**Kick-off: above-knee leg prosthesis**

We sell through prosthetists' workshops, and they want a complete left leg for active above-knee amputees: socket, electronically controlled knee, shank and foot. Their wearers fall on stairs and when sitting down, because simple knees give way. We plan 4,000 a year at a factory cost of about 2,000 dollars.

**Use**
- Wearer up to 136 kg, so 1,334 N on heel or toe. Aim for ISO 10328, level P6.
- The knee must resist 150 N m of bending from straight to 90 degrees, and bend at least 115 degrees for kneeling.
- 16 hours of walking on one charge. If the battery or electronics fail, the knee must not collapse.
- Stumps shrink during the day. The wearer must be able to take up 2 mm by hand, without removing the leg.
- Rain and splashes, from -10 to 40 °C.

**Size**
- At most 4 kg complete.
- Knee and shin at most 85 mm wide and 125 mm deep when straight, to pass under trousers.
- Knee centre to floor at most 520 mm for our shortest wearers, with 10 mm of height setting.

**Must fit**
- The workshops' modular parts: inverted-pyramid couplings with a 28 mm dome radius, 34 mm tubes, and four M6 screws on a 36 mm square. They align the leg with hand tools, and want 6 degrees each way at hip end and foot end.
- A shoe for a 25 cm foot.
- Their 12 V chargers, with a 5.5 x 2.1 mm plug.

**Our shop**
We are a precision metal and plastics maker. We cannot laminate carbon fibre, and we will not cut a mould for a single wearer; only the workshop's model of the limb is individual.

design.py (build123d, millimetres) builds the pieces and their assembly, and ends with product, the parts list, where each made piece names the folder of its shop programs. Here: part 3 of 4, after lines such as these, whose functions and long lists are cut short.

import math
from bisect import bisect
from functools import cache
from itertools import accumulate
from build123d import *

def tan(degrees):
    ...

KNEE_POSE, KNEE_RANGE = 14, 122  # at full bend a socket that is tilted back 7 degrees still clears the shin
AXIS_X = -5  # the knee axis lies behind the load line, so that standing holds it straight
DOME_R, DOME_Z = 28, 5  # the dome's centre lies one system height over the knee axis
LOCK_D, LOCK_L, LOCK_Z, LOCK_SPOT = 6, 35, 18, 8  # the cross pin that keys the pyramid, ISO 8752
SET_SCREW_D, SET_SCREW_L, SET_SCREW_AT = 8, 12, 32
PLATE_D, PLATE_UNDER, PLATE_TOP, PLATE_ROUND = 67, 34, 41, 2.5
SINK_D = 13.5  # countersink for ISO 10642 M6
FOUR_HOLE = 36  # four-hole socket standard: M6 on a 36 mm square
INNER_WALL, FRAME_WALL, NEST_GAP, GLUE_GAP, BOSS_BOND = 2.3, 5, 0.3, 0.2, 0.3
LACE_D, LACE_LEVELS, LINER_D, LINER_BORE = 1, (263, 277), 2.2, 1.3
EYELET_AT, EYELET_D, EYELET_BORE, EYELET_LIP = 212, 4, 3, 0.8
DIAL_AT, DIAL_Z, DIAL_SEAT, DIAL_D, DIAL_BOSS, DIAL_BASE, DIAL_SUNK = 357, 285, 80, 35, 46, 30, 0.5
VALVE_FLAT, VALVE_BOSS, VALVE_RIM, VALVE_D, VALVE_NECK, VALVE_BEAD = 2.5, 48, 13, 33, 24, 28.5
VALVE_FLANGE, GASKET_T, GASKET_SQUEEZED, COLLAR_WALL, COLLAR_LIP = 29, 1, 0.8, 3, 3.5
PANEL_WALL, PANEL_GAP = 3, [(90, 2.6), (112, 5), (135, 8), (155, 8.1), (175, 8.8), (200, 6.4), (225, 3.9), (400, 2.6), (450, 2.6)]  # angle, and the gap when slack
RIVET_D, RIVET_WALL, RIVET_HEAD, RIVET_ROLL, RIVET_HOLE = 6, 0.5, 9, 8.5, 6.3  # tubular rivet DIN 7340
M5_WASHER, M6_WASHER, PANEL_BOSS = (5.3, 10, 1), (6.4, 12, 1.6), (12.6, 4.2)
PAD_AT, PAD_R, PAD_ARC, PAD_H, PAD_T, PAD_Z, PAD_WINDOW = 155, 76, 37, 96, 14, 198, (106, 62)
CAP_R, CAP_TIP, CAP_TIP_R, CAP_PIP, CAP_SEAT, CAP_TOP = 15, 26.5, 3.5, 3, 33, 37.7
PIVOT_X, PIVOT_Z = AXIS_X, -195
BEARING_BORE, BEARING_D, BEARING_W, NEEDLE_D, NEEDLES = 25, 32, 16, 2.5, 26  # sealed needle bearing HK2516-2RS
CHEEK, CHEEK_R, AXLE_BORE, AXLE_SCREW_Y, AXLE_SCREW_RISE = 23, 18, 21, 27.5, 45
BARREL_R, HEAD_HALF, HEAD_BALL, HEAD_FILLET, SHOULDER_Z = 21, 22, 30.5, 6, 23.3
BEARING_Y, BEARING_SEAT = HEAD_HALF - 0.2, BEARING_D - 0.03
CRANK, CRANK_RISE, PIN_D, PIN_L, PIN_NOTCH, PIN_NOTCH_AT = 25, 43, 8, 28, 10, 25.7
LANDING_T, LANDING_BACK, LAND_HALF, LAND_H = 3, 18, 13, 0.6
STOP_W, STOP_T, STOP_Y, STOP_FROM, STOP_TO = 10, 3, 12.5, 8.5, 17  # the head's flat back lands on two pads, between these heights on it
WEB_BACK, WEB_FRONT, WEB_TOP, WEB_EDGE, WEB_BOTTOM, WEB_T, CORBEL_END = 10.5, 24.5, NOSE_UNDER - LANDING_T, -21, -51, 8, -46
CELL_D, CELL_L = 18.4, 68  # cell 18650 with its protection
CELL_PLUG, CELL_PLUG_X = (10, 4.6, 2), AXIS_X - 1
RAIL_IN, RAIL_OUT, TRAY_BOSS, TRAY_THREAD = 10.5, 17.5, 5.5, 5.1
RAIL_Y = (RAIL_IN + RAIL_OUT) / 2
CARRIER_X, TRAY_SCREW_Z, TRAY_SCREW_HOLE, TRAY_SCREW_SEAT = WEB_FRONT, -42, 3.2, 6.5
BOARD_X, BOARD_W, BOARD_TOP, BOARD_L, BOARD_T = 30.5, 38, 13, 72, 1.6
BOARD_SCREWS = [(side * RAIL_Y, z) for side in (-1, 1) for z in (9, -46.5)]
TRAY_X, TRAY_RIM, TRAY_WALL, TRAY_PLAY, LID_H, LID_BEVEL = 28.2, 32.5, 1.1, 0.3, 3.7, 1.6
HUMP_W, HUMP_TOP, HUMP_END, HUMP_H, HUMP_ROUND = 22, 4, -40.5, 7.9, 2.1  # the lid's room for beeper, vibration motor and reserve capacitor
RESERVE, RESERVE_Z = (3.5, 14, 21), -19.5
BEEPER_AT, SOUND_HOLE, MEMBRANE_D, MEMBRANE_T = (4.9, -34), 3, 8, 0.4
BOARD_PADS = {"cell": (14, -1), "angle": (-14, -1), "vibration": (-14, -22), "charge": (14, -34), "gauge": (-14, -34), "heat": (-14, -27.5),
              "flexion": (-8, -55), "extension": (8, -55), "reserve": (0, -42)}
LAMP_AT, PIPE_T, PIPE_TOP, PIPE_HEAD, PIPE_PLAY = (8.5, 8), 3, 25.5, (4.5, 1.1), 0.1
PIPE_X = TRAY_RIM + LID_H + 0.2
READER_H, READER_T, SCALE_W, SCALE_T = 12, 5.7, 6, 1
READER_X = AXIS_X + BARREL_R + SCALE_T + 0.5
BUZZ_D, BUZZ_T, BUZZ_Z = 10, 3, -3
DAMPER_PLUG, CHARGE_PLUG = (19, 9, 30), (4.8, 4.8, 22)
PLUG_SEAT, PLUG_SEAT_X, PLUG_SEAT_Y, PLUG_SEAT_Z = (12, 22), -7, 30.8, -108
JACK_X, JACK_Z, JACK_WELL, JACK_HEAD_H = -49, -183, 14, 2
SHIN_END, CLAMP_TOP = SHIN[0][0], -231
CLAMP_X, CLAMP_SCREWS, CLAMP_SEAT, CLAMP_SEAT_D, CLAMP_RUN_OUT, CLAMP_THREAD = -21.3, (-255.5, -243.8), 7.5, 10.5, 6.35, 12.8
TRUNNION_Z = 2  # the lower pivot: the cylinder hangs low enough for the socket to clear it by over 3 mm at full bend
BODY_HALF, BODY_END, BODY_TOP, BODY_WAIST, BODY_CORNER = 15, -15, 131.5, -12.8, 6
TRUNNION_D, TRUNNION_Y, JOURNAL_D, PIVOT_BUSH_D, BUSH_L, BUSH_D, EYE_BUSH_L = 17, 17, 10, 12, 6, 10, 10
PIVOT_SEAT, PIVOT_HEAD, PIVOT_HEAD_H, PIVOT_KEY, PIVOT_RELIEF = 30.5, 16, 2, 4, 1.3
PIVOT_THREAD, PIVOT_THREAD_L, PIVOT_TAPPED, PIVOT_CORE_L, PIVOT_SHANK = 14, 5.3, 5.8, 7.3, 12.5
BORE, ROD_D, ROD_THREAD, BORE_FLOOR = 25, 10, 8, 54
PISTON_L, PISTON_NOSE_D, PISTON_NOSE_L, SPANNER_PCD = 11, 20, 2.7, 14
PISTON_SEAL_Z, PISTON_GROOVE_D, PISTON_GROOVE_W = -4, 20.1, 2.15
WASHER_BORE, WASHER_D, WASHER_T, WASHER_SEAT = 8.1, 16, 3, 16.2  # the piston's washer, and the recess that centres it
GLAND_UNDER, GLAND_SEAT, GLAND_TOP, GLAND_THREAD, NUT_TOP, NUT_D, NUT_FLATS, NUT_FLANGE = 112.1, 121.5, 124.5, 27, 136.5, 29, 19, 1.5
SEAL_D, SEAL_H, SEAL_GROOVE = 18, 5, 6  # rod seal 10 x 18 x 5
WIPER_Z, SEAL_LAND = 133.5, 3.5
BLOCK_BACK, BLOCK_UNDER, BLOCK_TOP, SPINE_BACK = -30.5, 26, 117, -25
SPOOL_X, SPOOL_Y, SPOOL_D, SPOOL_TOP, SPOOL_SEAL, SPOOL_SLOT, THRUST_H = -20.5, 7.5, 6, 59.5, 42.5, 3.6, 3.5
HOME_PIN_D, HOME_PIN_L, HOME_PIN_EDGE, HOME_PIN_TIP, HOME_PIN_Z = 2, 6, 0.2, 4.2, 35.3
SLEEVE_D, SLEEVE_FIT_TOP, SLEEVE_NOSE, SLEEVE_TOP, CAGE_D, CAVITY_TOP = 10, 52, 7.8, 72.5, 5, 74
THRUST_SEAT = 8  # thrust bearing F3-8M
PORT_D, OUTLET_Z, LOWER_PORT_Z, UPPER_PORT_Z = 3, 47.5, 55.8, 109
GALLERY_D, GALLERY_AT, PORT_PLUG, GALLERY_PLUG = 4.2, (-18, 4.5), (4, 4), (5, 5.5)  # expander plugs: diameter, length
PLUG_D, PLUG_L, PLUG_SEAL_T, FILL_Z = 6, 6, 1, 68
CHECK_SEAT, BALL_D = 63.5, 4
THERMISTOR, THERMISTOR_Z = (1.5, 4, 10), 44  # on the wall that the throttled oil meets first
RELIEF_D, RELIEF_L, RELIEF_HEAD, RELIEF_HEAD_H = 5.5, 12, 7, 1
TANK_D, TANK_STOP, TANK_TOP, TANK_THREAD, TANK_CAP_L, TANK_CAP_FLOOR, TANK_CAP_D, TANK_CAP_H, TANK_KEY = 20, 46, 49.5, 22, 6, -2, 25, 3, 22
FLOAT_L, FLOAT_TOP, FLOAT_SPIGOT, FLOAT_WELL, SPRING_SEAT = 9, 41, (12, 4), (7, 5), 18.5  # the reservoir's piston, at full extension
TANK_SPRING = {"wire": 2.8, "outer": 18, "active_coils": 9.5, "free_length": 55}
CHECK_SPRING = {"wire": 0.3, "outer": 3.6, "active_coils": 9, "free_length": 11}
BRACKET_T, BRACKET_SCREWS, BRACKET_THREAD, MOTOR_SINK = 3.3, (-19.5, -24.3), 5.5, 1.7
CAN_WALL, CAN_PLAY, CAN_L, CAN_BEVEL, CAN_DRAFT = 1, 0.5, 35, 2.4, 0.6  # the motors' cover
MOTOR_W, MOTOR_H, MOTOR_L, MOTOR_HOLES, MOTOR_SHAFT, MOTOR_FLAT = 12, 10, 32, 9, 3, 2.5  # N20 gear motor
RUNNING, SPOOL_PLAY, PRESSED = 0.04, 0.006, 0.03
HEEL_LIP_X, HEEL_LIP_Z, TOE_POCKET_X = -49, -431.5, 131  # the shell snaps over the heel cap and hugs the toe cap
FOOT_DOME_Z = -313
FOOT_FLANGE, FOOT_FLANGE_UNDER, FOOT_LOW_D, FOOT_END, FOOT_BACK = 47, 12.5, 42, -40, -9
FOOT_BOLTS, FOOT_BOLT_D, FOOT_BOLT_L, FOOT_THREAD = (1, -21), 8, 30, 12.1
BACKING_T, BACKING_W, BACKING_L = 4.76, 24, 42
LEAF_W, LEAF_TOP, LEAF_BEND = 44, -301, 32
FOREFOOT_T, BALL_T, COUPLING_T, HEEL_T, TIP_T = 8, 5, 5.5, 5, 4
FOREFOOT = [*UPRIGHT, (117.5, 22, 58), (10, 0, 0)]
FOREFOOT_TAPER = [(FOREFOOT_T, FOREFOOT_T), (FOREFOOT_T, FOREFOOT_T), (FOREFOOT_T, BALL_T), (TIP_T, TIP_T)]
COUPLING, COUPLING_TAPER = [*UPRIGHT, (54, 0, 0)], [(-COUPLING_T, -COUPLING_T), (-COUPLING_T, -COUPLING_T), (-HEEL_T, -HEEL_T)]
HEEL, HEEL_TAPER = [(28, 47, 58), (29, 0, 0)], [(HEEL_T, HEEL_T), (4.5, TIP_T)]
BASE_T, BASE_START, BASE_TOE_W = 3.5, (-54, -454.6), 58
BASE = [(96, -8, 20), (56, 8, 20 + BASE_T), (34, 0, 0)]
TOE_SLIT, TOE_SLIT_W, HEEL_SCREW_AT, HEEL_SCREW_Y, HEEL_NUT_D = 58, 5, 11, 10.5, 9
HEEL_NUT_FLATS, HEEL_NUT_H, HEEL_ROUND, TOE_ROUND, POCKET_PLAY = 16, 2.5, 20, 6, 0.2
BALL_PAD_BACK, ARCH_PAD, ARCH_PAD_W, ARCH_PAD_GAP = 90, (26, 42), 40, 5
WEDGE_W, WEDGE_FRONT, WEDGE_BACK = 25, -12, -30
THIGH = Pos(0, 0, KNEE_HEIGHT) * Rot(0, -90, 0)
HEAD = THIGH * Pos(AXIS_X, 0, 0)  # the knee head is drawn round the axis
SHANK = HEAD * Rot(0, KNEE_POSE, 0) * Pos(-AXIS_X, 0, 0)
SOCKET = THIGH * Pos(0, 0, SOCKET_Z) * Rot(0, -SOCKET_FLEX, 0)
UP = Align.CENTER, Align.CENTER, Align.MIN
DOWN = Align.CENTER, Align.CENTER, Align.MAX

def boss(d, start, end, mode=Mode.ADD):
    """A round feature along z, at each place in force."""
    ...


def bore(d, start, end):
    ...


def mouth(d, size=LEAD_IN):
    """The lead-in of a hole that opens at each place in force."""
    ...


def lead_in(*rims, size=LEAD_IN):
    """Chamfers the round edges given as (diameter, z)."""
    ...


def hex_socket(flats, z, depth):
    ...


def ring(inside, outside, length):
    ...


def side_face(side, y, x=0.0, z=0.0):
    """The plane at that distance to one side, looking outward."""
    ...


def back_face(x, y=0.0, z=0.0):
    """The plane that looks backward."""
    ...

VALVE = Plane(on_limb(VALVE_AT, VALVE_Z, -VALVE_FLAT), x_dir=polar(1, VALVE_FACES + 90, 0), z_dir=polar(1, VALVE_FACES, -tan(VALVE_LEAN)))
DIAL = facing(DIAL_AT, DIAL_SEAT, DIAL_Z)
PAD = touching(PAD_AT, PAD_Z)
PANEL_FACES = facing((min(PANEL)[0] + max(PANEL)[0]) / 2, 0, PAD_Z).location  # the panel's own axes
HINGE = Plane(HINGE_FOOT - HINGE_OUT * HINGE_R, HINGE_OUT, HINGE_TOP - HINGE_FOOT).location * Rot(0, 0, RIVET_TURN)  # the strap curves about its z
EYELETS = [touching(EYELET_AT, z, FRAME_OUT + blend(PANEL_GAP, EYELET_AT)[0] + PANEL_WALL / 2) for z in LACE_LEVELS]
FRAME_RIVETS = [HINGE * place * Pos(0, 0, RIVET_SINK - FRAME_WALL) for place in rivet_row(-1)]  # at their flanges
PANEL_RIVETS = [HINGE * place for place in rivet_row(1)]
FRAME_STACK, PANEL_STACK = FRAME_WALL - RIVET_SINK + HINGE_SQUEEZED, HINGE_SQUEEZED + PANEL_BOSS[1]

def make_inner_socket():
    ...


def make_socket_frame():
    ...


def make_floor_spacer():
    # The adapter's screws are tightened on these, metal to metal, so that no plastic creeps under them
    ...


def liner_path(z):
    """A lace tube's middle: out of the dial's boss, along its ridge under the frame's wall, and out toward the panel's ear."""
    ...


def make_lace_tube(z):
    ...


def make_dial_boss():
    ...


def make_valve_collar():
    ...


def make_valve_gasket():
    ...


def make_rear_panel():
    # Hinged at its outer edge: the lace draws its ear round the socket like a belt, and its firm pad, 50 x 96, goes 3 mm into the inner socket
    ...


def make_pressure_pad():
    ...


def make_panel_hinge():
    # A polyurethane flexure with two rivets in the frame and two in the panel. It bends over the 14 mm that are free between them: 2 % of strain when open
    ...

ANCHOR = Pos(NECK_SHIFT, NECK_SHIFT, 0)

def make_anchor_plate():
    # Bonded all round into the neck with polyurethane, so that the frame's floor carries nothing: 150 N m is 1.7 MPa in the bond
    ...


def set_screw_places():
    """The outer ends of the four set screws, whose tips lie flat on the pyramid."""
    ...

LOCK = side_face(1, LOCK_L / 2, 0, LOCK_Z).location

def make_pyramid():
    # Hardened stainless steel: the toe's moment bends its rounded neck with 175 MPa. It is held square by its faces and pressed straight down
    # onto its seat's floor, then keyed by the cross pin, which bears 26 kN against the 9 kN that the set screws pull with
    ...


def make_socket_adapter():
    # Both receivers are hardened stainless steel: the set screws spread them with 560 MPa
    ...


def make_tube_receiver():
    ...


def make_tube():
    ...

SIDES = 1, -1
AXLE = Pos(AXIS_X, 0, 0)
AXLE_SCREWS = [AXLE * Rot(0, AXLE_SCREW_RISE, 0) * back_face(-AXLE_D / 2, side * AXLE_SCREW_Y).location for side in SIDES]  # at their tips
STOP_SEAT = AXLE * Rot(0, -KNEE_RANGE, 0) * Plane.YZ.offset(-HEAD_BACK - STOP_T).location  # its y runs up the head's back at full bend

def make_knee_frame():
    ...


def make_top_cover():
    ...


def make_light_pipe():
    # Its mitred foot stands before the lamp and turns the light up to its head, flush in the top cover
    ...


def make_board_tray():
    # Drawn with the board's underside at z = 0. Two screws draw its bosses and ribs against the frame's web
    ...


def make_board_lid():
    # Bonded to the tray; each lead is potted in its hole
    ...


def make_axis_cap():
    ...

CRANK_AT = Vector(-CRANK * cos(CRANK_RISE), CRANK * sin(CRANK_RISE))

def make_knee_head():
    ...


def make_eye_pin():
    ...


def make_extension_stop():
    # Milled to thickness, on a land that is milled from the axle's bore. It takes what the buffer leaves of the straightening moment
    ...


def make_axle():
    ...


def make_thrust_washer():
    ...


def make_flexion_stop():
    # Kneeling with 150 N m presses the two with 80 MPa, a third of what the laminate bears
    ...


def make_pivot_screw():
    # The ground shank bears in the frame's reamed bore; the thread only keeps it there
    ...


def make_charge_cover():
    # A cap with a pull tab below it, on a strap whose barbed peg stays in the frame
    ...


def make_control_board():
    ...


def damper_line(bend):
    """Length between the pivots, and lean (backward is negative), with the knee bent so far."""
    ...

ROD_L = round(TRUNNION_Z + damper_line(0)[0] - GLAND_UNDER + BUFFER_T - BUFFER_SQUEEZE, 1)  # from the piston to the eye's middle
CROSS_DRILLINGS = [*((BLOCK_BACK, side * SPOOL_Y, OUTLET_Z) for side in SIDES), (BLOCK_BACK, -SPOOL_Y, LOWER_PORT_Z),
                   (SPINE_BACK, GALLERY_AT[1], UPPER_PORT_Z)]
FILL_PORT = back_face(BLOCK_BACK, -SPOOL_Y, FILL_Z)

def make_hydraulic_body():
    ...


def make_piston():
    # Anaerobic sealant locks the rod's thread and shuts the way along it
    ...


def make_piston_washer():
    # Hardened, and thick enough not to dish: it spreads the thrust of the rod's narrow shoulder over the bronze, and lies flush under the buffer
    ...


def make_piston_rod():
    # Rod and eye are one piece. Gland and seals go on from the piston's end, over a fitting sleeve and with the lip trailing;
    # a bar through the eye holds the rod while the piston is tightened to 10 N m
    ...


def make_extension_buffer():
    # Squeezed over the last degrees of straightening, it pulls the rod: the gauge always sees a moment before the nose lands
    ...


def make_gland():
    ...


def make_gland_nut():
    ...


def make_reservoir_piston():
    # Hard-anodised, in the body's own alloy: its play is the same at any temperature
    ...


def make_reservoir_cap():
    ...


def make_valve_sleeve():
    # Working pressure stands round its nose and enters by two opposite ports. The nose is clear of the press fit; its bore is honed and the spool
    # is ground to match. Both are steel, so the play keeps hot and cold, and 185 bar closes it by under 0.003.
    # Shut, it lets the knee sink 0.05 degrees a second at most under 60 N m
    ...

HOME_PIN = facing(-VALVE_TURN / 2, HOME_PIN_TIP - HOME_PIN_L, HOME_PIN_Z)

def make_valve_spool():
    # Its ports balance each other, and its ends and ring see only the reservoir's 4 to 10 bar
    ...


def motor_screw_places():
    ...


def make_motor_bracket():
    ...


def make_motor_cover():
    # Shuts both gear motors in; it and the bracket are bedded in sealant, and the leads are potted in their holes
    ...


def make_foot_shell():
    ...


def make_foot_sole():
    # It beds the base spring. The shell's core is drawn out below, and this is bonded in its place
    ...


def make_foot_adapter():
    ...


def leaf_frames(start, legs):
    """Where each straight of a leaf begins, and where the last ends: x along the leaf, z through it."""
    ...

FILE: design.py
def leaf_section(start, legs, taper):
    """A leaf seen from the side."""
    def spot(frame, x, z):
        point = (frame * Pos(x, 0, z)).position
        return point.X, point.Z
    frames = leaf_frames(start, legs)
    with BuildSketch(Plane.XZ, mode=Mode.PRIVATE) as section:
        with BuildLine():
            for face in (taper, [(0, 0)] * len(legs)):
                for k, (straight, turn, radius) in enumerate(legs):
                    flat = Line(spot(frames[k], 0, face[k][0]), spot(frames[k], straight, face[k][1]))
                    if turn:
                        halfway = leaf_frames(frames[k], [(straight, turn / 2, radius)])[1]
                        ThreePointArc(flat @ 1, spot(halfway, 0, (face[k][1] + face[k + 1][0]) / 2), spot(frames[k + 1], 0, face[k + 1][0]))
            for end, thickness in ((frames[0], taper[0][0]), (frames[-1], taper[-1][1])):
                Line(spot(end, 0, 0), spot(end, 0, thickness))
        make_face()
    return section.sketch


def round_tip(tip, radius):
    """Rounds the corners at one end of a leaf."""
    with BuildSketch(Plane(tip), mode=Mode.PRIVATE) as corners:
        Rectangle(2 * radius, LEAF_W + 2)
        RectangleRounded(3 * radius, LEAF_W, radius, align=(Align.MAX, Align.CENTER), mode=Mode.SUBTRACT)
    extrude(corners.sketch, 10, both=True, mode=Mode.SUBTRACT)


# The four carbon leaves, with their caps, pads and heel screws, are one foot module, bought by size and the wearer's weight.
# At 85 GPa, 1334 N lifts the toe 23 mm and the heel 8, with 410 MPa at most in a laminate that breaks at 1200.
# The base spring has under 130 MPa on heel, ball or toe, and 370 with the arch on a stair's edge, where its pad lands
FOREFOOT_AT = COUPLING_AT = Pos(FOOT_BACK - FOREFOOT_T, 0, LEAF_TOP) * Rot(0, 90, 0)
COUPLING_TIP = leaf_frames(COUPLING_AT, COUPLING)[-1]
HEEL_AT = COUPLING_TIP * Pos(0, 0, -HEEL_T) * Rot(0, 180, 0)
BASE_AT = Pos(BASE_START[0], 0, BASE_START[1])
HEEL_SCREWS = [COUPLING_TIP * Pos(-HEEL_SCREW_AT, side * HEEL_SCREW_Y) for side in SIDES]
FOREFOOT_TIP, HEEL_TIP, BASE_TIP = (leaf_frames(*leaf)[-1] for leaf in ((FOREFOOT_AT, FOREFOOT), (HEEL_AT, HEEL), (BASE_AT, BASE)))


def foot_bolt_holes():
    with Locations(*(back_face(FOOT_BACK, 0, FOOT_DOME_Z + z) for z in FOOT_BOLTS)):
        bore(FOOT_BOLT_D + 0.5, 0, FOREFOOT_T + COUPLING_T)


def make_forefoot_spring():
    with BuildPart() as spring:
        extrude(leaf_section(FOREFOOT_AT, FOREFOOT, FOREFOOT_TAPER), LEAF_W / 2, both=True)
        round_tip(FOREFOOT_TIP, TOE_ROUND)
        foot_bolt_holes()
        with BuildSketch(Plane(FOREFOOT_TIP)):
            SlotCenterToCenter(2 * TOE_SLIT, TOE_SLIT_W)
        extrude(amount=35, both=True, mode=Mode.SUBTRACT)
    return spring.part


def make_coupling_spring():
    with BuildPart() as spring:
        extrude(leaf_section(COUPLING_AT, COUPLING, COUPLING_TAPER), LEAF_W / 2, both=True)
        foot_bolt_holes()
        with Locations(*HEEL_SCREWS):
            bore(6.6, -HEEL_T, 0)
            mouth(6.6, (SINK_D - 6.6) / 2)
    return spring.part


def make_heel_spring():
    with BuildPart() as spring:
        extrude(leaf_section(HEEL_AT, HEEL, HEEL_TAPER), LEAF_W / 2, both=True)
        round_tip(HEEL_TIP, HEEL_ROUND)
        with Locations(*HEEL_SCREWS):
            bore(HEEL_NUT_D + 0.2, -2 * HEEL_T, 0)
    return spring.part


def base_outline(length, slit=True):
    """The base spring from above, from its heel: it widens under the ball and is split at the toes."""
    side = [(0, LEAF_W / 2), (105, LEAF_W / 2), (150, BASE_TOE_W / 2), (length, BASE_TOE_W / 2 - 2)]
    with BuildSketch(mode=Mode.PRIVATE) as outline:
        Polygon(*[(x, -y) for x, y in side], *reversed(side), align=None)
        fillet(vertices().group_by(Axis.X)[0], HEEL_ROUND)
        fillet(vertices().group_by(Axis.X)[-1], TOE_ROUND)
        if slit:
            with Locations((length, 0)):
                SlotCenterToCenter(90, 3, mode=Mode.SUBTRACT)
    return outline.sketch


def base_plate(slit):
    with BuildPart() as spring:
        extrude(leaf_section(BASE_AT, BASE, [(BASE_T, BASE_T)] * len(BASE)), BASE_TOE_W, both=True)
        with BuildSketch(Plane(BASE_AT)):
            add(base_outline(BASE_TIP.position.X - BASE_START[0], slit))
        extrude(amount=20, both=True, mode=Mode.INTERSECT)
    return spring.part


def make_base_spring():
    return base_plate(slit=True)


def toe_block():
    tip, floor = FOREFOOT_TIP.position, BASE_TIP.position.Z + BASE_T
    with BuildPart() as cap:
        with BuildSketch(Plane.XY.offset(floor)):
            with Locations((tip.X + 6.5, 0)):
                Rectangle(18, LEAF_W + 8, align=(Align.MAX, Align.CENTER))
            fillet(vertices().group_by(Axis.X)[-1], TOE_ROUND + 2)
        extrude(amount=tip.Z + TIP_T + 3 - floor)
    return cap.part


def make_toe_cap():
    # Both caps are elastic, so that the tips rock and spread in them
    with BuildPart() as cap:
        add(toe_block())
        with BuildSketch(Plane(FOREFOOT_TIP * Pos(GLUE_GAP, 0, 0))):
            RectangleRounded(40, LEAF_W + POCKET_PLAY, TOE_ROUND, align=(Align.MAX, Align.CENTER))
        extrude(amount=TIP_T + POCKET_PLAY, mode=Mode.SUBTRACT)
    return cap.part


def heel_pocket():
    with BuildPart() as pocket:
        with BuildSketch():
            RectangleRounded(70, LEAF_W + POCKET_PLAY, HEEL_ROUND, align=(Align.MAX, Align.CENTER))
        extrude(amount=TIP_T + POCKET_PLAY)
    return pocket.part


def heel_block():
    tip, floor = HEEL_TIP.position, BASE_START[1] + BASE_T
    with BuildPart() as cap:
        with BuildSketch(Plane((tip.X, 0, floor))):
            with Locations((LEAF_W / 2 + 2 - 9, 0)):
                Circle(LEAF_W / 2 + 2)
            with Locations((10, 0)):
                Rectangle(40, 60, align=(Align.MAX, Align.CENTER), mode=Mode.INTERSECT)
        extrude(amount=HEEL_LIP_Z + 0.4 - floor)  # the shell's lip presses on it
    return cap.part


def make_heel_cap():
    # Drawn in the axes of the heel spring's tip, along which its pocket opens
    with BuildPart() as cap:
        add(HEEL_TIP.inverse() * heel_block())
        add(heel_pocket(), mode=Mode.SUBTRACT)
    return cap.part


def make_ball_pad():
    # Fills the gap between base and forefoot springs behind the toe cap, so that the ball of the foot bears on the forefoot spring
    front, floor = toe_block().bounding_box().min.X, BASE_TIP.position.Z + BASE_T - 1
    tip = FOREFOOT_TIP.position.Z + TIP_T / 2
    with BuildPart() as pad:
        with BuildSketch(Plane.XZ):
            Polygon((BALL_PAD_BACK, floor), (front, floor), (front, tip), (front - 18, tip + 3), (BALL_PAD_BACK, tip + 11), align=None)
            for leaf in ((FOREFOOT_AT, FOREFOOT, FOREFOOT_TAPER), (BASE_AT, BASE, [(BASE_T, BASE_T)] * len(BASE))):
                add(Plane.XZ.to_local_coords(leaf_section(*leaf)), mode=Mode.SUBTRACT)
        extrude(amount=LEAF_W / 2, both=True)
    return pad.part


def make_arch_pad():
    # Its top lies parallel to the heel nuts' faces, which it meets before the base spring is overbent
    floor, top = BASE_START[1] + BASE_T, COUPLING_TIP * Pos(0, 0, -2 * HEEL_T - HEEL_NUT_H - ARCH_PAD_GAP)
    with BuildPart() as pad:
        with Locations((sum(ARCH_PAD) / 2, 0, floor)):
            Box(ARCH_PAD[1] - ARCH_PAD[0], ARCH_PAD_W, 20, align=UP)
        split(bisect_by=Plane(top), keep=Keep.BOTTOM)
    return pad.part


def wedge_outline():
    """The gap between coupling and heel springs, drawn 0.3 into each."""
    with BuildSketch(mode=Mode.PRIVATE) as outline:
        Polygon((WEDGE_BACK, -428), (WEDGE_FRONT, -422), (WEDGE_FRONT, -408), (-21, -400), (WEDGE_BACK, -396), align=None)
        for leaf in ((Pos(0, 0, 0.3) * COUPLING_AT, COUPLING, COUPLING_TAPER), (Pos(0, 0, -0.3) * HEEL_AT, HEEL, HEEL_TAPER)):
            add(Plane.XZ.to_local_coords(leaf_section(*leaf)), mode=Mode.SUBTRACT)
        with Locations((WEDGE_BACK - 12, -415)):
            Circle(15, mode=Mode.SUBTRACT)
        with Locations((0, -401)):
            Rectangle(80, 20, align=(Align.CENTER, Align.MIN), mode=Mode.SUBTRACT)
    return outline.sketch


def make_heel_wedge():
    with BuildPart() as wedge:
        extrude(wedge_outline(), WEDGE_W, dir=(0, 0, 1))
    return wedge.part


def make_backing_plate():
    with BuildPart() as plate:
        with BuildSketch():
            RectangleRounded(BACKING_W, BACKING_L, 5)
            with GridLocations(0, FOOT_BOLTS[0] - FOOT_BOLTS[1], 1, 2):
                Circle(FOOT_BOLT_D / 2 + 0.25, mode=Mode.SUBTRACT)
        extrude(amount=BACKING_T)
    return plate.part


def make_heel_nut():
    with BuildPart() as nut:
        boss(18, -HEEL_NUT_H, 0)
        Box(HEEL_NUT_FLATS, 30, 10, mode=Mode.INTERSECT)
        boss(HEEL_NUT_D, 0, HEEL_T - 0.5)
        lead_in((HEEL_NUT_D, HEEL_T - 0.5))
        bore(6, -3, HEEL_T)
    return nut.part


# ---------------------------------------------------------------- bought parts

def make_screw(d, length, head_d, head_h, key):
    with BuildPart() as screw:
        boss(head_d, 0, head_h)
        fillet(edges().sort_by(Axis.Z)[-1], 0.1 * d if head_h >= d else 0.6 * head_h)
        boss(d, -length, 0)
        lead_in((d, -length), size=0.1 * d)
        hex_socket(key, head_h, 0.6 * head_h)
    return screw.part


def make_countersunk_screw(length):
    with BuildPart() as screw:
        Cone(3, 6.72, 3.72, align=DOWN)
        boss(6, -length, 0)
        lead_in((6, -length), size=0.6)
        hex_socket(4, 0, 2.6)
    return screw.part


def make_set_screw(d, length):
    with BuildPart() as screw:
        boss(d, -length, 0)
        lead_in((d, -length), size=min(0.1 * d, 0.6))
        hex_socket(d / 2, 0, 0.4 * length)
    return screw.part


def make_pyramid_pin():
    # Its slot lies in the line of the load
    with BuildPart() as pin:
        boss(LOCK_D, -LOCK_L, 0)
        lead_in((LOCK_D, 0), (LOCK_D, -LOCK_L), size=0.6)
        bore(0.6 * LOCK_D, -LOCK_L, 0)
        Box(0.7, LOCK_D, LOCK_L, align=(Align.CENTER, Align.MAX, Align.MAX), mode=Mode.SUBTRACT)
    return pin.part


def make_rivet(grip):
    # Drawn as set: its end is rolled over on the washer
    with BuildPart() as rivet:
        boss(RIVET_HEAD, -RIVET_WALL, 0)
        boss(RIVET_D, 0, grip)
        boss(RIVET_ROLL, grip, grip + 2 * RIVET_WALL)
        fillet(edges().sort_by(Axis.Z)[-1], 0.8)
        bore(RIVET_D - 2 * RIVET_WALL, -RIVET_WALL, grip + 2 * RIVET_WALL)
    return rivet.part


def make_eyelet():
    # Drawn as set: both ends are rolled over, so that the lace runs on round steel
    half = PANEL_WALL / 2 + 0.25
    with BuildPart() as eyelet:
        boss(EYELET_D + 0.02, -half, half)
        for side in SIDES:
            boss(EYELET_D + 2, side * half, side * (half + EYELET_LIP))
        bore(EYELET_BORE, -2 * half, 2 * half)
        fillet([e for e in edges().filter_by(GeomType.CIRCLE) if abs(e.arc_center.Z) > half + 0.1], EYELET_LIP - 0.1)
    return eyelet.part


def make_foot_bolt():
    with BuildPart() as bolt:
        with BuildSketch():
            RegularPolygon(6.5, 6, major_radius=False)
        extrude(amount=5.3)
        boss(FOOT_BOLT_D, -FOOT_BOLT_L, 0)
        lead_in((FOOT_BOLT_D, -FOOT_BOLT_L), size=0.6)
    return bolt.part


def make_disc(d, length, edge=0.3):
    with BuildPart() as disc:
        boss(d, 0, length)
        lead_in((d, 0), (d, length), size=edge)
    return disc.part


def make_block(x, y, z):
    with BuildPart() as block:
        Box(x, y, z, align=(Align.MIN, Align.CENTER, Align.CENTER))
    return block.part


def make_o_ring(inside, cord):
    with BuildPart() as seal:
        Torus((inside + cord) / 2, cord / 2)
    return seal.part


def make_bearing_cup():
    with BuildPart() as cup:
        boss(BEARING_D, 0, BEARING_W)
        fillet(edges().filter_by(GeomType.CIRCLE), 0.8)
        bore(BEARING_BORE + 2 * NEEDLE_D, 3, BEARING_W - 3)
        bore(BEARING_BORE + RUNNING, 0, BEARING_W)  # the seals' lips
    return cup.part


def make_bearing_needles():
    with BuildPart() as needles:
        boss(BEARING_BORE + 1.5 * NEEDLE_D, 3.1, BEARING_W - 3.1)
        bore(BEARING_BORE + 0.6 * NEEDLE_D, 0, BEARING_W)
        with PolarLocations((BEARING_BORE + NEEDLE_D) / 2, NEEDLES):
            boss(NEEDLE_D - 0.02, 3.8, BEARING_W - 3.8)
    return needles.part


def make_pivot_bush():
    with BuildPart() as bush:
        add(ring(JOURNAL_D, PIVOT_BUSH_D, BUSH_L))
        lead_in((JOURNAL_D, 0), (JOURNAL_D, BUSH_L), size=0.3)
    return bush.part


def make_expander(d, length):
    # Drawn as set: its ball has spread the ribbed sleeve into the drilling
    with BuildPart() as plug:
        boss(d + 0.02, -length, 0)
        bore(0.7 * d, -0.2 * length, 0)
    return plug.part


def make_relief_valve():
    with BuildPart() as valve:
        boss(RELIEF_D, -RELIEF_L, 0)
        boss(RELIEF_HEAD, -RELIEF_HEAD_H, 0)
        lead_in((RELIEF_D, -RELIEF_L))
        bore(2, -2, 0)
        bore(3, -RELIEF_L, 2 - RELIEF_L)
    return valve.part


def make_plug_seal_lip():
    with BuildPart() as lip:
        with BuildSketch(Plane.XZ):
            Polygon((3.35, 0.3), (3.55, -0.15), (3.75, -0.15), (4.1, 0), (4.1, 1), (3.75, 1.15), (3.55, 1.15), (3.35, 0.7), align=None)
        revolve(axis=Axis.Z)
    return lip.part


def make_ball():
    with BuildPart() as ball:
        Sphere(BALL_D / 2)
    return ball.part


def make_rod_seal():
    r, w = ROD_D / 2 - 0.35, (SEAL_D - ROD_D) / 2 + 0.7
    with BuildPart() as seal:
        with BuildSketch(Plane.XZ):
            Polygon((r + 0.5, 0), (r, -0.8 * SEAL_H), (r + 0.6, -SEAL_H), (r + 1.3, -SEAL_H), (r + w / 2, -0.55 * SEAL_H), (r + w - 1.3, -SEAL_H),
                    (r + w - 0.6, -SEAL_H), (r + w, -0.8 * SEAL_H), (r + w - 0.5, 0), align=None)
        revolve(axis=Axis.Z)
    return seal.part


def make_cell():
    with BuildPart() as cell:
        add(make_disc(CELL_D, CELL_L))
    return cell.part


def make_valve_motor():
    with BuildPart() as motor:
        Box(MOTOR_W, MOTOR_H, 9, align=DOWN)  # gearbox
        with BuildSketch(Plane.XY.offset(-9)):
            Circle(MOTOR_W / 2)
            Rectangle(MOTOR_W + 1, MOTOR_H, mode=Mode.INTERSECT)
        extrude(amount=-15)
        boss(5, -MOTOR_L, -9)
        with Locations((0, 0, -26)):  # the encoder's board and magnet
            Box(MOTOR_W, MOTOR_H, 1, align=DOWN)
        boss(7.6, -MOTOR_L, 3 - MOTOR_L)
        boss(4, 0, 0.8)
        bore(MOTOR_SHAFT + 0.06, -4.6, 1)
        bore(7, -4.6, -1.6)
        with GridLocations(MOTOR_HOLES, 0, 2, 1):
            bore(1.6, -2, 0)
    return motor.part


def make_motor_shaft():
    with BuildPart() as shaft:
        boss(MOTOR_SHAFT, -4.5, 10)
        boss(6.6, -4.5, -1.7)  # the last gear
        with Locations((0, MOTOR_FLAT - MOTOR_SHAFT / 2, 1)):
            Box(MOTOR_SHAFT, MOTOR_SHAFT, 10, align=(Align.CENTER, Align.MIN, Align.MIN), mode=Mode.SUBTRACT)
    return shaft.part


def make_charge_socket():
    with BuildPart() as socket:
        boss(10, 0, JACK_HEAD_H)
        boss(8, -8, 0)
        boss(6.5, -13, -8)
        bore(5.7, -7, JACK_HEAD_H)
        boss(2, -7, 1)
    return socket.part

def make_angle_scale():
    with BuildPart() as strip:
        with BuildSketch(Plane.XY.rotated((0, -8, 0))):
            with Locations((BARREL_R + SCALE_T / 2, 0)):
                Rectangle(SCALE_T, SCALE_W)
        revolve(axis=Axis.Y, revolution_arc=KNEE_RANGE + 12)
    return strip.part


def make_dial_base():
    with BuildPart() as base:
        boss(DIAL_BASE, -DIAL_SUNK, 4)
        boss(12, 4, 6)
        boss(18, 6, 7.5)
    return base.part


def make_dial_knob():
    with BuildPart() as knob:
        boss(DIAL_D, 4.1, 11)
        fillet(edges().sort_by(Axis.Z)[-1], 1.2)
        bore(12.2, 4, 6)
        bore(18.2, 5.9, 7.6)
        with PolarLocations(DIAL_D / 2 + 0.7, 24):
            bore(2.6, 4, 9.5)
        with BuildSketch(Plane.XY.offset(11)):
            with PolarLocations(19, 3):
                Circle(13)
            Circle(DIAL_D / 2 - 3, mode=Mode.INTERSECT)
            Circle(4)
        extrude(amount=-1.2, mode=Mode.SUBTRACT)
    return knob.part


def make_valve_seat():
    with BuildPart() as seat:
        boss(VALVE_FLANGE, -INNER_WALL - GASKET_SQUEEZED - 2, -INNER_WALL - GASKET_SQUEEZED)
        boss(VALVE_NECK, -INNER_WALL - 2, VALVE_RIM - 1)
        bore(18, -8, VALVE_RIM)
    return seat.part


def make_valve_ring():
    with BuildPart() as nut:
        boss(VALVE_D, FRAME_WALL, VALVE_RIM - 1)
        fillet(edges().sort_by(Axis.Z)[-1], 1)
        bore(VALVE_NECK, 0, VALVE_RIM)
        with Locations((0, 0, VALVE_RIM - 1)):
            Torus(VALVE_BEAD / 2, 0.5, mode=Mode.SUBTRACT)
    return nut.part


def make_suction_valve():
    with BuildPart() as valve:
        boss(27, VALVE_RIM, VALVE_RIM + 4)
        Box(30, 19, 40, mode=Mode.INTERSECT)
        boss(28, VALVE_RIM - 1, VALVE_RIM + 0.5)
        boss(18, -INNER_WALL - 2, VALVE_RIM)
        bore(12.6, VALVE_RIM - 3, VALVE_RIM + 4)
        bore(14.4, VALVE_RIM - 3, VALVE_RIM + 1)
        bore(6, -8, VALVE_RIM)
    return valve.part


def make_valve_button():
    with BuildPart() as button:
        boss(12.4, VALVE_RIM - 1, VALVE_RIM + 6)
        fillet(edges().sort_by(Axis.Z)[-1], 1)
        boss(14.2, VALVE_RIM - 1, VALVE_RIM + 1)
    return button.part


# ---------------------------------------------------------------- places

TOP_DOME = THIGH * Pos(0, 0, DOME_Z)
FOOT_DOME = SHANK * Pos(0, 0, FOOT_DOME_Z)
DAMPER_L, DAMPER_LEAN = damper_line(KNEE_POSE)
PIVOT = SHANK * Pos(PIVOT_X, 0, PIVOT_Z) * Rot(0, DAMPER_LEAN, 0)
DAMPER = PIVOT * Pos(0, 0, -TRUNNION_Z)
EYE = PIVOT * Pos(0, 0, DAMPER_L)
PISTON = EYE * Pos(0, 0, -ROD_L)
BOARD = SHANK * Plane.YZ.offset(BOARD_X).location
SPOOLS = [DAMPER * Pos(SPOOL_X, side * SPOOL_Y, 0) for side in (-1, 1)]  # flexion, extension
ACROSS = Rot(-90, 0, 0)  # lays a piece's z along y
BALL_Z = CHECK_SEAT - (CAGE_D - PORT_D) / 2 / tan(59) + math.sqrt(BALL_D ** 2 - PORT_D ** 2) / 2
CHECK_FITTED = CAVITY_TOP - BALL_Z - math.sqrt(BALL_D ** 2 - (CHECK_SPRING["outer"] - 2 * CHECK_SPRING["wire"]) ** 2) / 2
HUMP_ROOF = TRAY_RIM + HUMP_H - TRAY_WALL
TANK_FLOOR = BODY_END + TANK_CAP_FLOOR


def float_height(bend):
    """The reservoir's piston gives way to the oil that the rod displaces."""
    return FLOAT_TOP - (damper_line(0)[0] - damper_line(bend)[0]) * (ROD_D / TANK_D) ** 2


FLOAT = DAMPER * Pos(0, 0, float_height(KNEE_POSE))
TANK_FITTED = float_height(KNEE_POSE) - FLOAT_L - TANK_FLOOR


def make_reservoir_spring():
    return ring(TANK_SPRING["outer"] - 2 * TANK_SPRING["wire"], TANK_SPRING["outer"], TANK_FITTED)


def make_check_spring():
    return ring(CHECK_SPRING["outer"] - 2 * CHECK_SPRING["wire"], CHECK_SPRING["outer"], CHECK_FITTED)


def at(frame, x=0.0, y=0.0, z=0.0):
    return list((frame * Pos(x, y, z)).position)


def way(frame, x=0.0, y=0.0, z=0.0):
    return list((Vector(at(frame, x, y, z)) - frame.position).normalized())


if __name__ == "__main__":
    set_screws = [dome * place for dome in (TOP_DOME, FOOT_DOME) for place in set_screw_places()]
    four_holes = GridLocations(FOUR_HOLE, FOUR_HOLE, 2, 2).locations
    valve, dial, pad = (SOCKET * plane.location for plane in (VALVE, DIAL, PAD))
    hinge, frame_rivets, panel_rivets = SOCKET * HINGE, [SOCKET * p for p in FRAME_RIVETS], [SOCKET * p for p in PANEL_RIVETS]
    eyelets = [SOCKET * plane.location for plane in EYELETS]
    rivet_washers = [p * Pos(0, 0, FRAME_STACK) for p in frame_rivets] + [p * Pos(0, 0, PANEL_STACK) for p in panel_rivets]
    motors = [spool * Pos(0, 0, BLOCK_UNDER - BRACKET_T) for spool in SPOOLS]
    domes = TOP_DOME, FOOT_DOME
    clamp_seats = [SHANK * side_face(1, CLAMP_SEAT, CLAMP_X, z).location for z in CLAMP_SCREWS]
    on_wall = Rot(0, -90, 0) * Rot(90, 0, 0)
    stack = FOOT_BACK - FOREFOOT_T - COUPLING_T

    def both(frame, *place):
        return [frame * side_face(side, *place).location for side in SIDES]

    def copies(piece, places):
        return [place * piece for place in places]

    assembly = Compound(children=[
        SOCKET * make_inner_socket(),  # Inner socket-1
        SOCKET * make_socket_frame(),  # Socket frame-1
        SOCKET * make_lace_tube(LACE_LEVELS[0]),  # Lower lace tube-1
        SOCKET * make_lace_tube(LACE_LEVELS[1]),  # Upper lace tube-1
        dial * make_dial_boss(),  # Dial boss-1
        valve * make_valve_collar(),  # Valve collar-1
        SOCKET * PANEL_FACES * make_rear_panel(),  # Rear panel-1
        *copies(make_eyelet(), eyelets),  # Eyelet
        pad * Pos(0, 0, -PAD_R - 0.3) * on_wall * make_pressure_pad(),  # Pressure pad-1
        hinge * make_panel_hinge(),  # Panel hinge-1
        *copies(make_rivet(FRAME_STACK + M6_WASHER[2]), frame_rivets),  # Frame rivet
        *copies(make_rivet(PANEL_STACK + M6_WASHER[2]), panel_rivets),  # Panel rivet
        *copies(ring(*M6_WASHER), rivet_washers),  # Rivet washer
        dial * make_dial_base(),  # Dial base-1
        dial * make_dial_knob(),  # Dial knob-1
        valve * make_valve_seat(),  # Valve seat-1
        valve * Pos(0, 0, -INNER_WALL - (GASKET_T + GASKET_SQUEEZED) / 2) * make_valve_gasket(),  # Valve gasket-1
        valve * make_valve_ring(),  # Valve ring-1
        valve * make_suction_valve(),  # Suction valve-1
        valve * make_valve_button(),  # Valve button-1
        SOCKET * ANCHOR * make_anchor_plate(),  # Anchor plate-1
        TOP_DOME * make_socket_adapter(),  # Socket adapter-1
        *copies(make_floor_spacer(), [TOP_DOME * p * Pos(0, 0, PLATE_TOP) for p in four_holes]),  # Floor spacer
        *copies(make_countersunk_screw(18), [TOP_DOME * p * Pos(0, 0, PLATE_UNDER) * Rot(180, 0, 0) for p in four_holes]),  # Adapter screw
        *copies(make_set_screw(SET_SCREW_D, SET_SCREW_L), set_screws),  # Set screw
        HEAD * make_knee_head(),  # Knee head-1
        *copies(make_pyramid(), domes),  # Pyramid
        *copies(make_pyramid_pin(), [dome * LOCK for dome in domes]),  # Pyramid pin
        HEAD * Pos(0, -RAIL_Y, 0) * make_angle_scale(),  # Angle scale-1
        HEAD * Pos(CRANK_AT.X, -PIN_L / 2, CRANK_AT.Y) * ACROSS * make_eye_pin(),  # Eye pin-1
        *copies(make_bearing_cup(), both(HEAD, BEARING_Y - BEARING_W)),  # Bearing cup
        *copies(make_bearing_needles(), both(HEAD, BEARING_Y - BEARING_W)),  # Bearing needles
        *copies(make_thrust_washer(), [p * Rot(180, 0, 0) for p in both(SHANK, CHEEK, AXIS_X)]),  # Thrust washer
        SHANK * make_knee_frame(),  # Knee frame-1
        SHANK * AXLE * ACROSS * make_axle(),  # Axle-1
        *copies(make_set_screw(4, 5), [SHANK * p * Pos(0, 0, 5) for p in AXLE_SCREWS]),  # Axle screw
        SHANK * Pos(AXIS_X, -CELL_L / 2, 0) * ACROSS * make_cell(),  # Cell-1
        SHANK * side_face(1, (CELL_L + CELL_PLUG[2]) / 2, CELL_PLUG_X).location * make_block(*CELL_PLUG),  # Cell plug-1
        *copies(make_axis_cap(), both(SHANK, CAP_SEAT, AXIS_X)),  # Axis cap
        *copies(make_flexion_stop(), [SHANK * STOP_SEAT * Pos(side * STOP_Y, STOP_FROM) for side in SIDES]),  # Flexion stop
        SHANK * Pos(LANDING_BACK, 0, WEB_TOP) * make_extension_stop(),  # Extension stop-1
        SHANK * make_top_cover(),  # Top cover-1
        BOARD * make_board_tray(),  # Board tray-1
        *copies(make_screw(2.9, 19, 5.5, 2.4, 2), [SHANK * back_face(WEB_BACK, side * RAIL_Y, TRAY_SCREW_Z).location for side in SIDES]),  # Tray screw
        BOARD * make_control_board(),  # Control board-1
        *copies(make_screw(2.2, 6.5, 4.2, 1.8, 1.5), [BOARD * Pos(y, z, BOARD_T) for y, z in BOARD_SCREWS]),  # Board screw
        SHANK * Plane.YZ.offset(TRAY_RIM).location * make_board_lid(),  # Board lid-1
        SHANK * Pos(PIPE_X, *LAMP_AT) * Plane.XZ.offset(-PIPE_T / 2).location * make_light_pipe(),  # Light pipe-1
        SHANK * Pos(TRAY_RIM + HUMP_H, *BEEPER_AT) * Rot(0, 90, 0) * make_disc(MEMBRANE_D, MEMBRANE_T, 0.1),  # Sound membrane-1
        SHANK * Pos(READER_X, -RAIL_Y, 0) * make_block(READER_T, RAIL_OUT - RAIL_IN, READER_H - 0.1),  # Angle reader-1
        SHANK * Pos(HUMP_ROOF - BUZZ_T, 0, BUZZ_Z) * Rot(0, 90, 0) * make_disc(BUZZ_D, BUZZ_T),  # Vibration motor-1
        SHANK * Pos(HUMP_ROOF - RESERVE[0], 0, RESERVE_Z) * make_block(*RESERVE),  # Reserve capacitor-1
        SHANK * Pos(PLUG_SEAT_X - DAMPER_PLUG[0] / 2, DAMPER_PLUG[1] / 2 - PLUG_SEAT_Y, PLUG_SEAT_Z) * make_block(*DAMPER_PLUG),  # Damper plug-1
        SHANK * Pos(PLUG_SEAT_X - CHARGE_PLUG[0] / 2, PLUG_SEAT_Y - CHARGE_PLUG[1] / 2, PLUG_SEAT_Z) * make_block(*CHARGE_PLUG),  # Charge plug-1
        SHANK * back_face(JACK_X, 0, JACK_Z).location * make_charge_socket(),  # Charge socket-1
        SHANK * Pos(JACK_X, 0, JACK_Z) * Rot(0, 90, 0) * make_charge_cover(),  # Charge cover-1
        *copies(make_pivot_screw(), both(SHANK, PIVOT_SEAT, PIVOT_X, PIVOT_Z)),  # Pivot screw
        *copies(ring(*M5_WASHER), clamp_seats),  # Clamp washer
        *copies(make_screw(5, 20, 8.5, 5, 4), [p * Pos(0, 0, 1) for p in clamp_seats]),  # Clamp screw
        DAMPER * make_hydraulic_body(),  # Hydraulic body-1
        *copies(make_pivot_bush(), both(PIVOT, TRUNNION_Y - BUSH_L)),  # Pivot bush
        PIVOT * Pos(BODY_HALF, 0, 14) * make_block(1, 9, 12),  # Strain gauge-1
        DAMPER * Pos(BODY_HALF, 0, THERMISTOR_Z) * make_block(*THERMISTOR),  # Damper thermistor-1
        DAMPER * FILL_PORT.offset(PLUG_SEAL_T).location * make_screw(PLUG_D, PLUG_L, 10.5, 3.3, 4),  # Screw plug-1
        DAMPER * FILL_PORT.location * ring(8.2, 11, PLUG_SEAL_T),  # Plug seal ring-1
        DAMPER * FILL_PORT.location * make_plug_seal_lip(),  # Plug seal lip-1
        *copies(make_expander(*PORT_PLUG), [DAMPER * back_face(*p).location for p in CROSS_DRILLINGS]),  # Port expander
        DAMPER * Pos(*GALLERY_AT, BLOCK_TOP) * make_expander(*GALLERY_PLUG),  # Gallery expander-1
        DAMPER * Pos(0, 0, BORE_FLOOR) * make_relief_valve(),  # Relief valve-1
        *copies(make_valve_sleeve(), SPOOLS),  # Valve sleeve
        *copies(make_ball(), [p * Pos(0, 0, BALL_Z) for p in SPOOLS]),  # Check ball
        *copies(make_check_spring(), [p * Pos(0, 0, CAVITY_TOP - CHECK_FITTED) for p in SPOOLS]),  # Check spring
        DAMPER * make_gland(),  # Gland-1
        DAMPER * Pos(0, 0, GLAND_TOP) * make_rod_seal(),  # Rod seal-1
        DAMPER * make_gland_nut(),  # Gland nut-1
        DAMPER * Pos(0, 0, WIPER_Z) * make_o_ring(9.5, 1.5),  # Wiper ring-1
        DAMPER * Pos(0, 0, GLAND_UNDER + SEAL_LAND) * make_o_ring(21.5, 2),  # Bore ring-1
        PISTON * Pos(0, 0, PISTON_SEAL_Z - 0.9) * ring(PISTON_GROOVE_D - 0.4, BORE + 0.4, 1.8),  # Piston seal-1
        PISTON * make_piston(),  # Piston-1
        PISTON * make_piston_washer(),  # Piston washer-1
        PISTON * make_piston_rod(),  # Piston rod-1
        PISTON * make_extension_buffer(),  # Extension buffer-1
        EYE * Pos(0, -EYE_BUSH_L / 2, 0) * ACROSS * ring(PIN_D, BUSH_D, EYE_BUSH_L),  # Eye bush-1
        FLOAT * make_reservoir_piston(),  # Reservoir piston-1
        FLOAT * Pos(0, 0, -SEAL_LAND) * make_o_ring(16.5, 2),  # Reservoir ring-1
        DAMPER * Pos(0, 0, TANK_FLOOR) * make_reservoir_spring(),  # Reservoir spring-1
        DAMPER * Pos(0, 0, BODY_END) * make_reservoir_cap(),  # Reservoir cap-1
        *copies(make_valve_spool(), SPOOLS),  # Valve spool
        *copies(make_disc(HOME_PIN_D, HOME_PIN_L, HOME_PIN_EDGE), [p * HOME_PIN.location for p in SPOOLS]),  # Home pin
        *copies(make_o_ring(4.2, 1), [p * Pos(0, 0, SPOOL_SEAL) for p in SPOOLS]),  # Spool ring
        *copies(ring(3.2, THRUST_SEAT - 0.02, THRUST_H - 1), [p * Pos(0, 0, BLOCK_UNDER) for p in SPOOLS]),  # Thrust bearing
        *copies(ring(MOTOR_SHAFT, THRUST_SEAT - 0.2, 1), [p * Pos(0, 0, BLOCK_UNDER + THRUST_H - 1) for p in SPOOLS]),  # Thrust race
        DAMPER * Pos(0, 0, BLOCK_UNDER) * make_motor_bracket(),  # Motor bracket-1
        *copies(make_screw(2.5, 8, 4.5, 2.5, 2), [DAMPER * Pos(x, 0, BLOCK_UNDER - BRACKET_T) * Rot(180, 0, 0) for x in BRACKET_SCREWS]),  # Bracket screw
        *copies(make_valve_motor(), motors),  # Valve motor
        *copies(make_motor_shaft(), motors),  # Motor shaft
        *copies(make_screw(1.6, 3, 3, 1.6, 1.5), [DAMPER * Pos(x, y, BLOCK_UNDER - MOTOR_SINK) for x, y in motor_screw_places()]),  # Motor screw
        DAMPER * Pos(SPOOL_X, 0, BLOCK_UNDER - BRACKET_T) * make_motor_cover(),  # Motor cover-1
        SHANK * Pos(0, 0, SHIN_END) * make_tube(),  # Tube-1
        FOOT_DOME * make_tube_receiver(),  # Tube receiver-1
        FOOT_DOME * make_foot_adapter(),  # Foot adapter-1
        SHANK * make_forefoot_spring(),  # Forefoot spring-1
        SHANK * make_coupling_spring(),  # Coupling spring-1
        SHANK * make_heel_spring(),  # Heel spring-1
        SHANK * make_base_spring(),  # Base spring-1
        SHANK * make_toe_cap(),  # Toe cap-1
        SHANK * HEEL_TIP * make_heel_cap(),  # Heel cap-1
        SHANK * make_ball_pad(),  # Ball pad-1
        SHANK * make_arch_pad(),  # Arch pad-1
        SHANK * Plane.XZ.offset(-WEDGE_W / 2).location * make_heel_wedge(),  # Heel wedge-1
        *copies(make_countersunk_screw(12), [SHANK * p for p in HEEL_SCREWS]),  # Heel screw
        *copies(make_heel_nut(), [SHANK * p * Pos(0, 0, -2 * HEEL_T) for p in HEEL_SCREWS]),  # Heel nut
        FOOT_DOME * back_face(stack, 0, sum(FOOT_BOLTS) / 2).location * make_backing_plate(),  # Backing plate-1
        *copies(ring(8.4, 16, 1.6), [FOOT_DOME * back_face(stack - BACKING_T, 0, z).location for z in FOOT_BOLTS]),  # Foot washer
        *copies(make_foot_bolt(), [FOOT_DOME * back_face(stack - BACKING_T - 1.6, 0, z).location for z in FOOT_BOLTS]),  # Foot bolt
        SHANK * make_foot_shell(),  # Foot shell-1
        SHANK * make_foot_sole(),  # Foot sole-1
    ])

    def thread(male, d, pitch, place, start, end):
        return {"male": male, "d": d, "pitch": pitch, "from": at(place, z=start), "to": at(place, z=end)}

    def unit(name, material, finish, grams, *threads):
        return {"bought": name, "material": material, "finish": finish, "grams": grams, **({"threads": list(threads)} if threads else {})}

    def several(name, count):
        return [f"{name}-{k + 1}" for k in range(count)]

    def put(names, direction=None, travel=0):
        step = {"put": [names] if isinstance(names, str) else names}
        return {**step, "from": direction, "travel": travel} if direction else step

    def from_both_sides(name, travel):
        return [put(f"{name}-{k + 1}", [0, side, 0], travel) for k, side in enumerate(SIDES)]

    def pyramid_steps(k):
        return put(f"Pyramid-{k}", way(domes[k - 1], z=1), 15), put(f"Pyramid pin-{k}", [0, 1, 0], 45)

    def riveted(name, places, first_washer):
        return [step for k, place in enumerate(places)
                for step in (put(f"Rivet washer-{first_washer + k}", way(place, z=1), 8), put(f"{name}-{k + 1}", way(place, z=-1), 14))]

    def group(name, *steps):
        return {"group": name, "steps": list(steps)}

    def lead(d, finish, *points):
        """A cable through (body, frame, point, direction)."""
        return {"d": d, "finish": finish, "through": [[body, at(frame, *point), way(frame, *direction)] for body, frame, point, direction in points]}

    def in_shin(*points):
        return [("shank", SHANK, point, direction) for point, direction in points]

    def pads(name, direction, dx=0.0, dy=0.0):
        """Where a lead is soldered to the board."""
        return "shank", BOARD, (BOARD_PADS[name][0] + dx, BOARD_PADS[name][1] + dy, BOARD_T + 0.3), direction

    def plug_end(size, side, end, dx=0.0):
        """The upper (1) or lower (-1) end of a plug pair on the shin's wall."""
        return PLUG_SEAT_X + dx, side * (PLUG_SEAT_Y - size[1] / 2), PLUG_SEAT_Z + end * size[2] / 2

    def to_lid(start, y):
        """From a plug up to its notch in the board's lid, with slack to draw the plug out behind."""
        notch, low = TRAY_RIM + 0.8, BOARD_TOP - BOARD_L
        return in_shin((start, (0, 0, 1)), ((start[0] + 9, start[1], -76), (1, 0, 0)), ((start[0] + 20, 0.9 * start[1], -100), (0.2, 0, -1)),
                       ((start[0] + 30, (start[1] + y) / 2, -118), (1, (y - start[1]) / 20, 0)), ((notch, y, -90), (0, 0, 1)),
                       ((notch, y, low - 3), (0, 0, 1)), ((notch, y, low + 0.5), (0, 0, 1)))

    def motor_leads(name, side, dx):
        y, end = side * SPOOL_Y, BLOCK_UNDER - BRACKET_T
        return (lead(1, "grey plastic", ("cylinder", DAMPER, (SPOOL_X, y, end - MOTOR_L), (0, 0, -1)),
                     ("cylinder", DAMPER, (SPOOL_X, y, end - CAN_L - 1), (0, 0, -1)),
                     *in_shin(((-18, -12, -219 - side), (0, -1, 0)), ((-17, -19 - side, -203), (0, -0.1, 1)), ((-15, -23 - side, -160), (0.1, -0.1, 1)),
                              (plug_end(DAMPER_PLUG, -1, -1, dx), (0, 0, 1)))),
                lead(1, "grey plastic", *to_lid(plug_end(DAMPER_PLUG, -1, 1, dx), BOARD_PADS[name][0]), pads(name, (0, 1, -0.2))))

    def over_board(name, side):
        return *in_shin(((TRAY_RIM + 1.7, side * 3, -46), (0, side, 1))), pads(name, (side * 0.3, 1, -0.3))

    def buzz_lead(finish, side):
        return lead(0.6, finish, *in_shin(((HUMP_ROOF - BUZZ_T, -3, BUZZ_Z + side), (-1, -1, 0)), ((TRAY_RIM + 1.9, -10 - side / 2, -12), (0, -0.3, -1))),
                    pads("vibration", (-1, -0.5, -0.4), 0, 0.6 * side))

    def reserve_lead(finish, side):
        return lead(0.8, finish, *in_shin(((HUMP_ROOF - RESERVE[0], side * 0.6 - 2, RESERVE_Z - 8), (-1, 0, -1)), ((TRAY_RIM + 1.5, side * 0.6 - 2, -35), (0, 0, -1))),
                    pads("reserve", (0.3, -1, -0.3), side * 0.6))

    def lace(z, eyelet, other):
        """Half of the lace's loop: from the reel through a tube, across to the panel's ear, and through an eyelet."""
        path, between = liner_path(z), (eyelet.inverse() * other).position
        return lead(LACE_D, "black plastic", ("dial", dial, (0, 0, 7.6), (0, 0, -1)), ("socket", dial, (9, 0, 2), (1, 0, -0.3)),
                    *(("socket", SOCKET, path[k], path[min(k + 1, len(path) - 1)] - path[max(k - 1, 0)]) for k in range(0, len(path), 2)),
                    ("panel", eyelet, (0.8, 0, 0), (-0.2, 0, 1)), ("panel", eyelet, between / 2 + Vector(0, 0, PANEL_WALL), between))

    def stride(bend, flexion, extension, seconds):
        """The knee goes to that bend while the valves close by so many degrees."""
        return {"move": {"knee": bend - KNEE_POSE, "flexion valve": flexion, "extension valve": extension,
                         "reservoir": float_height(bend) - float_height(KNEE_POSE), **{f"socket alignment.{k}": 0 for k in ("tilt", "lean", "turn")}},
                "seconds": seconds}

    ALU, HARDENED, STAINLESS, BRONZE = "aluminium 7075-T6", "stainless steel 420", "stainless steel 303", "phosphor bronze"
    CARBON, JET, SHIN_PAINT, SKIN, BLACK_ANODISED = "#17171a paint", "#17171a plastic", "#6e6567 paint", "#d39a7d rubber", "black anodised"
    made = {
        "Inner socket": ("LDPE", "#d3d5e2 plastic"), "Rear panel": ("PA6-GF30", JET),
        "Pressure pad": ("foam", "black foam"), "Anchor plate": (ALU, "aluminium"), "Socket adapter": (HARDENED, "stainless steel"),
        "Knee head": (ALU, "#6e6567 anodised"), "Thrust washer": (BRONZE, "bronze"), "Knee frame": ("aluminium A356", SHIN_PAINT),
        "Axle": ("bearing steel 100Cr6", "blackened steel"), "Axis cap": ("PC-ABS", "#7f7279 plastic"), "Flexion stop": ("phenolic laminate", "#7a4a26 plastic"),
        "Top cover": ("PC-ABS", SHIN_PAINT), "Control board": ("FR4", "green"), "Charge cover": ("rubber EPDM", "#4a4446 rubber"),
        "Pivot screw": (HARDENED, "stainless steel"), "Hydraulic body": (ALU, BLACK_ANODISED), "Check spring": ("stainless steel 304", "stainless steel"),
        "Gland": (BRONZE, "bronze"), "Gland nut": (ALU, "aluminium"), "Piston": (BRONZE, "bronze"), "Piston rod": ("alloy steel 42CrMo4", "chrome"),
        "Extension buffer": ("TPU", "#c98a2b rubber"), "Reservoir piston": (ALU, "dark grey anodised"), "Reservoir spring": ("spring steel", "steel"),
        "Reservoir cap": (ALU, "aluminium"), "Valve spool": (HARDENED, "stainless steel"), "Motor bracket": (ALU, "aluminium"), "Tube": (ALU, "aluminium"),
        "Tube receiver": (HARDENED, "stainless steel"), "Foot adapter": (ALU, BLACK_ANODISED), "Heel wedge": ("rubber NR", "black rubber"),
        "Backing plate": (ALU, BLACK_ANODISED), "Foot shell": ("foam", SKIN), "Foot sole": ("foam", SKIN), "Panel hinge": ("TPU", "black rubber"),
        "Dial boss": ("PC-ABS", JET), "Valve collar": ("PC-ABS", JET), "Board tray": ("PC-ABS", "black plastic"), "Valve gasket": ("silicone", "white rubber"),
        "Pyramid": (HARDENED, "stainless steel"), "Eye pin": (HARDENED, "stainless steel"), "Extension stop": ("phenolic laminate", "#7a4a26 plastic"),
        "Valve sleeve": ("alloy steel 42CrMo4", "blackened steel"), "Board lid": ("PC", "clear"), "Motor cover": ("PC-ABS", "black plastic"),
        "Light pipe": ("acrylic", "clear"), "Floor spacer": (STAINLESS, "stainless steel"), "Piston washer": ("alloy steel 42CrMo4", "blackened steel"),
    }
    pieces = {name: {"folder": name.lower().replace(" ", "_"), "material": material, "finish": finish} for name, (material, finish) in made.items()}
    pieces["Knee frame"]["threads"] = [thread(False, PIVOT_THREAD, 1, p, 0, -PIVOT_TAPPED) for p in both(Pos(), PIVOT_SEAT, PIVOT_X, PIVOT_Z)]
    pieces["Pivot screw"]["threads"] = [thread(True, PIVOT_THREAD, 1, Pos(), -PIVOT_RELIEF, -PIVOT_THREAD_L)]
    pieces["Hydraulic body"]["threads"] = [thread(False, GLAND_THREAD, 1, Pos(), BODY_TOP, GLAND_TOP - 1),
                                           thread(False, TANK_THREAD, 1, Pos(), BODY_END, BODY_END + TANK_CAP_L + 0.3)]
    pieces["Gland nut"]["threads"] = [thread(True, GLAND_THREAD, 1, Pos(), GLAND_TOP, BODY_TOP - 1.6)]
    pieces["Reservoir cap"]["threads"] = [thread(True, TANK_THREAD, 1, Pos(), 2, TANK_CAP_L)]
    pieces["Piston"]["threads"] = [thread(False, ROD_THREAD, 1.25, Pos(), -WASHER_T, -PISTON_L)]
    pieces["Piston rod"]["threads"] = [thread(True, ROD_THREAD, 1.25, Pos(), -2, -PISTON_L)]
    DIAL_UNIT = "lace reel 35 mm with ratchet and pull release"
    VALVE_UNIT = "socket suction valve with seat ring and sprung release button"
    MOTOR_UNIT = "micro metal gear motor N20, high-power winding, 150:1, with encoder; at 3.6 V 125 rpm, stalled 0.14 N m and 0.96 A"
    BEARING_UNIT = "drawn cup needle bearing HK2516-2RS, 25 x 32 x 16, sealed"
    BONDED_SEAL = "bonded seal M6, 6.7 x 11 x 1, nitrile, 400 bar"
    THRUST_UNIT = "thrust ball bearing F3-8M, 3 x 8 x 3.5"
    FOOT_UNIT = "carbon-fibre prosthetic foot module, size 25, for 136 kg, ISO 10328 P6, without adapter and shell"
    LAMINATE = "carbon fibre epoxy"
    pieces.update({
        "Socket frame": unit("socket frame laid up over the limb's model, woven carbon fibre in epoxy, 5 thick, inner ply glass", LAMINATE, CARBON, 817),
        "Dial base": unit(DIAL_UNIT, "PA6-GF30", "black plastic", 8),
        "Dial knob": unit(DIAL_UNIT, "PA6-GF30", "#26262a plastic", 8),
        "Valve seat": unit(VALVE_UNIT, "acetal (POM)", "#b4b4c2 plastic", 5, thread(True, VALVE_NECK, 1.5, Pos(), 0, VALVE_RIM - 1),
                           thread(False, 18, 1.5, Pos(), VALVE_RIM - 1, -INNER_WALL - 2)),
        "Valve ring": unit(VALVE_UNIT, "acetal (POM)", "#8d8d9c plastic", 4, thread(False, VALVE_NECK, 1.5, Pos(), FRAME_WALL, VALVE_RIM - 1)),
